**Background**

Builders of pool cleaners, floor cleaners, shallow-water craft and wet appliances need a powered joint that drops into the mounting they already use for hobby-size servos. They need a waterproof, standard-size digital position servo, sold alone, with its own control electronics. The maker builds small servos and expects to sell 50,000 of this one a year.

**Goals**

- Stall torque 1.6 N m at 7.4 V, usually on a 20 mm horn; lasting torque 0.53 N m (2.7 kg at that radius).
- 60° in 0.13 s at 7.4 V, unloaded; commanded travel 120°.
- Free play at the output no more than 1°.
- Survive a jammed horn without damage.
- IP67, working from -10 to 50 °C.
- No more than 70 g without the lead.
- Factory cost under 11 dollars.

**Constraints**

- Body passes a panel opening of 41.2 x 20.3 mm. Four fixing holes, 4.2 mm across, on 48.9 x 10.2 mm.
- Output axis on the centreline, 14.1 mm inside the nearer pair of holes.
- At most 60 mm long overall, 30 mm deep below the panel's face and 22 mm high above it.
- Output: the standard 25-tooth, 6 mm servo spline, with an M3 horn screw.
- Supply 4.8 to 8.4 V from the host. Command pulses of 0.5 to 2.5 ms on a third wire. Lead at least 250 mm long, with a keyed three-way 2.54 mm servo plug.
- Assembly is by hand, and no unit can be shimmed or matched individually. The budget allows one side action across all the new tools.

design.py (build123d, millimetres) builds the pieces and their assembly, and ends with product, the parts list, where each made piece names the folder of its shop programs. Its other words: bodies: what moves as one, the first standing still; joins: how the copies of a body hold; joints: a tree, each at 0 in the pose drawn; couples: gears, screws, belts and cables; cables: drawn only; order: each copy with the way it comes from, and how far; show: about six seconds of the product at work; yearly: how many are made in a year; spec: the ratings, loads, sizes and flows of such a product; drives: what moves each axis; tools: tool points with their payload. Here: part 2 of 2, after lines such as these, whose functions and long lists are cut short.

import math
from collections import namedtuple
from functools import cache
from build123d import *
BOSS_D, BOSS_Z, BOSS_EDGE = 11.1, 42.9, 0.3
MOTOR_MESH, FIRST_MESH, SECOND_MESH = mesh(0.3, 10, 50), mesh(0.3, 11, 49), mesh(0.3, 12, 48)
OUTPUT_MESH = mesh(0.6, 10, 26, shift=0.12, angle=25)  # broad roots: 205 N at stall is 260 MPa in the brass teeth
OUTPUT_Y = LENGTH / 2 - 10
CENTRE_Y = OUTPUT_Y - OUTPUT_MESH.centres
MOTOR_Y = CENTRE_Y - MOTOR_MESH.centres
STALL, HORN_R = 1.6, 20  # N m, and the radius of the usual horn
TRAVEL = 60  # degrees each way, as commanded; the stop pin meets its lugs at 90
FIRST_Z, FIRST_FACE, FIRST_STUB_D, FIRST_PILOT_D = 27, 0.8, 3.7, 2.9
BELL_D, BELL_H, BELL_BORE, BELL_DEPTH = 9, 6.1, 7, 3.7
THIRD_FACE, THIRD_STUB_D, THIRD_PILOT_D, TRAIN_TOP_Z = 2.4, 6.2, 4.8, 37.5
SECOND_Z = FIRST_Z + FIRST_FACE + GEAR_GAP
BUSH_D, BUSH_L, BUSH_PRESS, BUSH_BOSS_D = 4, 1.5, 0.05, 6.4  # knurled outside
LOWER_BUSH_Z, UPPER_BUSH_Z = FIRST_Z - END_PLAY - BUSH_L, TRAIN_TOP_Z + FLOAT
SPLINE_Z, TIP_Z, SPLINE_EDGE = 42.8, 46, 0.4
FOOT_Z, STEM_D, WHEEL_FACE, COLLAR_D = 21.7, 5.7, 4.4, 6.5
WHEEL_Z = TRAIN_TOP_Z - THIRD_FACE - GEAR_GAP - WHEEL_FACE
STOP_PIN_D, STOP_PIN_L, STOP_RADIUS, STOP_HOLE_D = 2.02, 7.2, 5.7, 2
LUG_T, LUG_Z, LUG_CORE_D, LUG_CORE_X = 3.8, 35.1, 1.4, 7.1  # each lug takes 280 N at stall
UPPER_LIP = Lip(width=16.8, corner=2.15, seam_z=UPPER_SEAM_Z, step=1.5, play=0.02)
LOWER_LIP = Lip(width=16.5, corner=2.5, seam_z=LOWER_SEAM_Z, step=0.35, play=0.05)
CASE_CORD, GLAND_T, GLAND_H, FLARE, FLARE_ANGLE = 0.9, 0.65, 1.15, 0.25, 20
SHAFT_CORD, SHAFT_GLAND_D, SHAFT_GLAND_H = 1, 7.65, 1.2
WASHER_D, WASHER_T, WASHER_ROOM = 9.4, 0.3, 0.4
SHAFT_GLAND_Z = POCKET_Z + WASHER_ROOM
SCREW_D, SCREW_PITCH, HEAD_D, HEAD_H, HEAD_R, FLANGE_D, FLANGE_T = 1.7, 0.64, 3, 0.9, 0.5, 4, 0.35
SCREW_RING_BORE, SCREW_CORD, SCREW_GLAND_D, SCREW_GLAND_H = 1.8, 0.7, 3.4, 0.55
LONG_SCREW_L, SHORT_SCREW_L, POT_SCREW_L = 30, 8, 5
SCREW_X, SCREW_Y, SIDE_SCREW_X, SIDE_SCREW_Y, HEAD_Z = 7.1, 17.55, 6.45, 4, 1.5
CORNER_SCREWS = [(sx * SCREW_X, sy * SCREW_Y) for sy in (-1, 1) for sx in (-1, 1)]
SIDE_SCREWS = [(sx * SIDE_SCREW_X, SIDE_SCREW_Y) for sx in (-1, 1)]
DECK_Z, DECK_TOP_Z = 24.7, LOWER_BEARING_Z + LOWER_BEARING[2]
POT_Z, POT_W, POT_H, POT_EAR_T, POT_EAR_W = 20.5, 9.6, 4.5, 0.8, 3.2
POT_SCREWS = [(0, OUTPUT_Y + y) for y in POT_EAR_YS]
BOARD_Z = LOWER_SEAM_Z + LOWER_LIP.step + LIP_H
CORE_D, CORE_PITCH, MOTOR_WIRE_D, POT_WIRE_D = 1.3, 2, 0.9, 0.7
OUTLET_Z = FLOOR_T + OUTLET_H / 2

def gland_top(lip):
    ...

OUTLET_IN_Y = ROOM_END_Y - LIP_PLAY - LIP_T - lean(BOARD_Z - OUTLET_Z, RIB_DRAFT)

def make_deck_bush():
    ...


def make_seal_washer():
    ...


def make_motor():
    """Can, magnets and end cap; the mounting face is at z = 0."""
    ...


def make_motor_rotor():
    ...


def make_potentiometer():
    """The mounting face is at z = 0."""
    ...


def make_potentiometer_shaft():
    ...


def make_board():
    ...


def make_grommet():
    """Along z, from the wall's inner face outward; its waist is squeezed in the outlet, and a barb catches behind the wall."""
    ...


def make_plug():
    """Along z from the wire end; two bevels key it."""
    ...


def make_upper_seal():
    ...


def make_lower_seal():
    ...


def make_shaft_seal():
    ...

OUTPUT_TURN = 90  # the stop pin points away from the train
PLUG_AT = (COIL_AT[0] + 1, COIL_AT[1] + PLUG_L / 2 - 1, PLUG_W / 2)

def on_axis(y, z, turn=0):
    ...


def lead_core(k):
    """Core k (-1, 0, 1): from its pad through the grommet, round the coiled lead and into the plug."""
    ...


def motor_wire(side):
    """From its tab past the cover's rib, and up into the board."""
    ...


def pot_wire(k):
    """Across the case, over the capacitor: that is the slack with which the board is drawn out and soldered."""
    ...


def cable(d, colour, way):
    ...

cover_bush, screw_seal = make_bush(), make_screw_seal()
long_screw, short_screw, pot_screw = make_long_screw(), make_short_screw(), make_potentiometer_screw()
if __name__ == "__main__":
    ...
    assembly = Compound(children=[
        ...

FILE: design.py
        on_axis(CENTRE_Y, LOWER_BUSH_Z + BUSH_L) * Rotation(180, 0, 0) * make_deck_bush(),  # Deck bush-1
        *[on_axis(y, UPPER_BUSH_Z) * cover_bush for y in (CENTRE_Y, MOTOR_Y)],  # Bush
        on_axis(MOTOR_Y, DECK_Z) * make_motor(),  # Motor-1
        on_axis(MOTOR_Y, DECK_Z) * make_motor_rotor(),  # Motor rotor-1
        on_axis(OUTPUT_Y, POT_Z) * make_potentiometer(),  # Potentiometer-1
        on_axis(OUTPUT_Y, POT_Z, OUTPUT_TURN) * make_potentiometer_shaft(),  # Potentiometer shaft-1
        *[Location((x, y, POT_Z - POT_H), (180, 0, 0)) * pot_screw for x, y in POT_SCREWS],  # Potentiometer screw
        on_axis(0, BOARD_Z) * make_board(),  # Board-1
        Location((0, OUTLET_IN_Y, OUTLET_Z), (-90, 0, 0)) * make_grommet(),  # Grommet-1
        Location(PLUG_AT, (90, 0, 90)) * make_plug(),  # Plug-1
        on_axis(0, gland_top(UPPER_LIP) - GLAND_H / 2) * make_upper_seal(),  # Upper seal-1
        on_axis(0, gland_top(LOWER_LIP) - GLAND_H / 2) * make_lower_seal(),  # Lower seal-1
        on_axis(OUTPUT_Y, SHAFT_GLAND_Z + SHAFT_GLAND_H / 2) * make_shaft_seal(),  # Shaft seal-1
        on_axis(OUTPUT_Y, SHAFT_GLAND_Z - WASHER_T) * make_seal_washer(),  # Seal washer-1
        *[Location((x, y, HEAD_Z + SCREW_GLAND_H / 2)) * screw_seal for x, y in SIDE_SCREWS],  # Screw seal
        *[Location((x, y, HEAD_Z), (180, 0, 0)) * long_screw for x, y in CORNER_SCREWS],  # Long screw
        *[Location((x, y, HEAD_Z), (180, 0, 0)) * short_screw for x, y in SIDE_SCREWS],  # Short screw
    ])


def made(folder, material, finish):
    return {"folder": folder, "material": material, "finish": finish}


def bought(name, material, finish, grams=None):
    return {"bought": name, "material": material, "finish": finish, **({"grams": grams} if grams else {})}


def bought_screw(length, threaded, head="pan head"):
    return {**bought(f"thread-forming {head} screw {SCREW_D} x {length}, cross recess PH0, stainless A2", "stainless steel 304", "stainless steel"),
            "threads": [{"male": True, "d": SCREW_D, "pitch": -SCREW_PITCH, "from": [0, 0, threaded - length], "to": [0, 0, -length]}]}


def copies(name, count):
    return [f"{name}-{k + 1}" for k in range(count)]


def hinge(name, y, z, **more):
    return {"name": name, "type": "hinge", "on": "case", "moves": name, "at": [0, y, z], "axis": [0, 0, 1], **more}


def from_above(*names, travel=20):
    return {"put": list(names), "from": [0, 0, 1], "travel": travel}


def from_below(*names, travel=30):
    return {"put": list(names), "from": [0, 0, -1], "travel": travel}


CASE_FINISH, PINION_STEEL, WHEEL_STEEL = "#333335 plastic", "case-hardening steel 16MnCr5", "alloy steel 42CrMo4"
MOTOR = "brushed DC motor 16 x 19, 7.4 V, 17800 rpm, 9.9 mN m and 2.5 A at stall, suppressed by a ring varistor and a capacitor from each brush to the can"
POTENTIOMETER = "rotary potentiometer 10 mm, 5 kohm linear, long life, split blade"
MR106, B618_5 = "ball bearing MR106 6 x 10 x 2.5", "ball bearing 618/5 5 x 11 x 3"

product = {
    "name": "Waterproof standard digital servo",
    "yearly": 50000,
    "pieces": {
        "Middle case": made("middle_case", "PA6-GF30", CASE_FINISH),
        "Top cover": made("top_cover", "PA6-GF30", CASE_FINISH),
        "Bottom cover": made("bottom_cover", "PA6-GF30", CASE_FINISH),
        "Label": made("label", "PET", "#6c6c6e plastic"),
        "Output gear": made("output_gear", "brass C360", "brass"),
        "Third wheel": made("third_wheel", WHEEL_STEEL, "steel"),
        "Second wheel": made("second_wheel", "brass C360", "brass"),
        "First wheel": made("first_wheel", "steel DC01", "steel"),
        "Third pinion": made("third_pinion", PINION_STEEL, "steel"),
        "Second pinion": made("second_pinion", PINION_STEEL, "steel"),
        "First pinion": made("first_pinion", PINION_STEEL, "steel"),
        "Motor pinion": made("motor_pinion", "brass C360", "brass"),
        "Centre pin": made("centre_pin", "bearing steel 100Cr6", "steel"),
        "Second pin": made("second_pin", "bearing steel 100Cr6", "steel"),
        "Stop pin": made("stop_pin", "bearing steel 100Cr6", "steel"),
        "Bush": made("bush", "brass C360", "brass"),
        "Deck bush": made("deck_bush", "brass C360", "brass"),
        "Seal washer": made("seal_washer", "stainless steel 304", "stainless steel"),
        "Grommet": made("grommet", "rubber NBR", "black rubber"),
        "Board": made("board", "FR4", "green plastic"),
        "Upper bearing inner": bought(MR106, "bearing steel 100Cr6", "steel", 0.15),
        "Upper bearing outer": bought(MR106, "bearing steel 100Cr6", "steel", 0.4),
        "Lower bearing inner": bought(B618_5, "bearing steel 100Cr6", "steel", 0.2),
        "Lower bearing outer": bought(B618_5, "bearing steel 100Cr6", "steel", 0.95),
        "Motor": bought(MOTOR, "steel DC01", "zinc steel", 12),
        "Motor rotor": bought(MOTOR, "steel C45", "copper", 6),
        "Potentiometer": bought(POTENTIOMETER, "PBT-GF30", "black plastic", 1.1),
        "Potentiometer shaft": bought(POTENTIOMETER, "acetal (POM)", "white plastic", 0.15),
        "Plug": bought("JR servo plug, keyed 3-way socket 2.54 mm, 3 A", "PA6", "black plastic", 0.6),
        "Upper seal": bought("O-ring 29.5 x 0.9, silicone", "silicone", "red rubber"),
        "Lower seal": bought("O-ring 29 x 0.9, silicone", "silicone", "red rubber"),
        "Shaft seal": bought("O-ring 5.8 x 1, NBR, greased", "rubber NBR", "black rubber"),
        "Screw seal": bought("O-ring 1.8 x 0.7, NBR", "rubber NBR", "black rubber"),
        "Long screw": bought_screw(LONG_SCREW_L, 8),
        "Short screw": bought_screw(SHORT_SCREW_L, SHORT_SCREW_L, "pan washer head"),
        "Potentiometer screw": bought_screw(POT_SCREW_L, POT_SCREW_L),
    },
    "bodies": {
        "case": ["Middle case-1"],
        "output": ["Output gear-1", "Stop pin-1", "Upper bearing inner-1", "Lower bearing inner-1", "Potentiometer shaft-1"],
        "third gear": ["Third wheel-1", "Third pinion-1"],
        "second gear": ["Second wheel-1", "Second pinion-1"],
        "first gear": ["First wheel-1", "First pinion-1"],
        "rotor": ["Motor rotor-1", "Motor pinion-1"],
    },
    # The grease on teeth and pins, the solder on the wires, their bond in the grommet and the crimps in the plug are not listed
    "joins": [
        ["Label-1", "Top cover-1", "glue"],
        ["Motor-1", "Middle case-1", "glue"],
        ["Grommet-1", "Bottom cover-1", "glue"],
        ["Deck bush-1", "Middle case-1", "press"],
        ["Centre pin-1", "Deck bush-1", "press"],
        ["Second pin-1", "Middle case-1", "press"],
        ["Bush-1", "Top cover-1", "press"],
        ["Bush-2", "Top cover-1", "press"],
        ["Seal washer-1", "Top cover-1", "press"],
        ["Upper bearing outer-1", "Top cover-1", "press"],
        ["Lower bearing outer-1", "Middle case-1", "press"],
        ["Stop pin-1", "Output gear-1", "press"],
        ["Third pinion-1", "Third wheel-1", "press"],
        ["Second pinion-1", "Second wheel-1", "press"],
        ["First pinion-1", "First wheel-1", "press"],
        ["Motor pinion-1", "Motor rotor-1", "press"],
    ],
    # Only the output is driven; the train follows it. Its range is the controller's: the stop pin meets its lugs 30 degrees further on.
    "joints": [
        hinge("output", OUTPUT_Y, WHEEL_Z + WHEEL_FACE, range=[-TRAVEL, TRAVEL]),
        hinge("third gear", CENTRE_Y, TRAIN_TOP_Z - THIRD_FACE),
        hinge("second gear", MOTOR_Y, SECOND_Z + BELL_H),
        hinge("first gear", CENTRE_Y, FIRST_Z + FIRST_FACE),
        hinge("rotor", MOTOR_Y, DECK_Z),
    ],
    "couples": [
        {"follows": "third gear", "drive": "output", "ratio": -OUTPUT_MESH.ratio, "between": ["Third pinion-1", "Output gear-1"]},
        {"follows": "second gear", "drive": "third gear", "ratio": -SECOND_MESH.ratio, "between": ["Second pinion-1", "Third wheel-1"]},
        {"follows": "first gear", "drive": "second gear", "ratio": -FIRST_MESH.ratio, "between": ["First pinion-1", "Second wheel-1"]},
        {"follows": "rotor", "drive": "first gear", "ratio": -MOTOR_MESH.ratio, "between": ["Motor pinion-1", "First wheel-1"]},
    ],
    # 9.9 mN m x 232 x 0.7 gives 1.6 N m at stall; 17800 rpm / 232 gives 60 degrees in 0.13 s
    "drives": [{"joint": "output", "by": ["Motor-1", "Motor rotor-1"], "rated": 0.53, "peak": STALL, "speed": 460, "brake": False}],
    "tools": [{"on": "Output gear-1", "at": [0, OUTPUT_Y, TIP_Z], "payload_kg": 2.7}],  # the lasting load on the user's horn, put on the axis
    # Supply: 4.8 to 8.4 V, 2.5 A at stall, from the host by the plug and the red and brown cores (22 AWG) to J1; the host cuts it to stop.
    # Logic rail: 3.3 V, 10 mA, from regulator U2, for controller U1 and the potentiometer.
    # Command: pulses of 0.5 to 2.5 ms by the orange core, J1.3 and R1 to U1.
    # Motor: bridge Q1 to Q4 (5 A), gated by U1, the upper pair through Q5 and Q6, by J2 and the two 26 AWG wires. No brake: the bridge shorts the motor.
    # Potentiometer: 3.3 V, wiper and ground by three 30 AWG wires to J3; the wiper reaches U1 through R3 and C5.
    # If the wiper or its wire opens, R13 pulls that input to ground and U1 stops the motor before it reaches a lug.
    # Stall protection: U1 reads the motor's current on shunt R10 and holds it to 2.5 A at any supply voltage. It cuts the bridge
    # after 3 s above 1.2 A, after 60 s above 0.95 A, and while thermistor TH1, under the bridge and beside the motor's can, is above 70 C.
    "cables": [
        *[cable(CORE_D, colour, lead_core(k)) for k, colour in ((-1, "brown"), (0, "red"), (1, "orange"))],
        *[cable(MOTOR_WIRE_D, colour, motor_wire(side)) for side, colour in ((-1, "red"), (1, "black"))],
        *[cable(POT_WIRE_D, colour, pot_wire(k)) for k, colour in ((-1, "black"), (0, "white"), (1, "red"))],
    ],
    "order": [
        {"put": ["Middle case-1"]},
        from_above("Deck bush-1"),
        from_above("Lower bearing inner-1", "Lower bearing outer-1"),  # pressed by its outer ring
        {"group": "first gear", "steps": [{"put": ["First wheel-1"]}, from_above("First pinion-1", travel=5)]},
        {"put": ["@first gear"], "from": [1, 0, 0], "travel": 20},
        from_above("Centre pin-1", "Second pin-1"),  # pressed; the first gear is now captive, and the case is turned over
        {"group": "motor", "steps": [{"put": ["Motor-1", "Motor rotor-1"]}, from_above("Motor pinion-1", travel=5)]},
        from_below("@motor"),
        from_below("Potentiometer-1", "Potentiometer shaft-1", travel=35),  # with its three wires
        from_below(*copies("Potentiometer screw", 2)),  # once the motor's glue has set, the case is stood upright
        {"group": "second gear", "steps": [{"put": ["Second wheel-1"]}, from_above("Second pinion-1", travel=5)]},
        from_above("@second gear"),
        {"group": "output gear", "steps": [{"put": ["Output gear-1"]}, from_above("Stop pin-1")]},
        from_above("@output gear"),  # turned in its bearing until the slot drops over the blade
        {"group": "third gear", "steps": [{"put": ["Third pinion-1"]}, from_above("Third wheel-1", travel=5)]},
        from_above("@third gear"),
        from_above("Upper seal-1", travel=25),
        {"group": "top cover", "steps": [
            {"put": ["Top cover-1"]},
            from_below(*copies("Bush", 2), travel=20),
            from_below("Shaft seal-1", travel=20),
            from_below("Seal washer-1", travel=20),
            from_below("Upper bearing inner-1", "Upper bearing outer-1", travel=20),  # pressed by its outer ring
        ]},
        from_above("@top cover", travel=25),  # the squeezed seal keeps it on while the case is turned over again
        {"group": "bottom cover", "steps": [
            {"put": ["Bottom cover-1"]},
            from_above("Lower seal-1", travel=5),
            from_below(*copies("Screw seal", 2), travel=5),
            {"put": ["Grommet-1"], "from": [0, 1, 0], "travel": 5},  # already threaded on the ready-made lead, whose bare ends go first
        ]},
        from_below("Board-1"),  # soldered to lead and wires outside the case, and tried through the plug
        from_below("@bottom cover"),  # the spare lead is drawn back through the grommet and bonded in it
        from_below(*copies("Long screw", 4), *copies("Short screw", 2), travel=35),
        from_above("Label-1"),
        from_above("Plug-1"),  # it comes on the lead, which is coiled round it
    ],
    "show": [
        {"move": {"output": TRAVEL}, "seconds": 1.2},
        {"move": {"output": -TRAVEL}, "seconds": 2},
        {"move": {"output": TRAVEL / 2}, "seconds": 1.6},
        {"move": {"output": 0}, "seconds": 1.2},
    ],
    "spec": {
        "grams": 60, "volts": 7.4, "watts": 18.5, "ip": 67,
        "loads": [
            {"joint": "output", "newton_metres": STALL},
            {"on": "Output gear-1", "newtons": STALL * 1000 / HORN_R, "way": [1, 0, 0], "at": [0, OUTPUT_Y, (BOSS_Z + TIP_Z) / 2]},
            {"on": "Top cover-1", "newtons": STALL * 1000 / STOP_RADIUS, "way": [0, -1, 0],  # stalled against a stop lug
             "at": [STOP_RADIUS, OUTPUT_Y - STOP_PIN_D / 2, (LUG_Z + WHEEL_Z + STOP_PIN_L) / 2]},
        ],
        "mates": [["Output gear-1", "M3"]],
    },
}
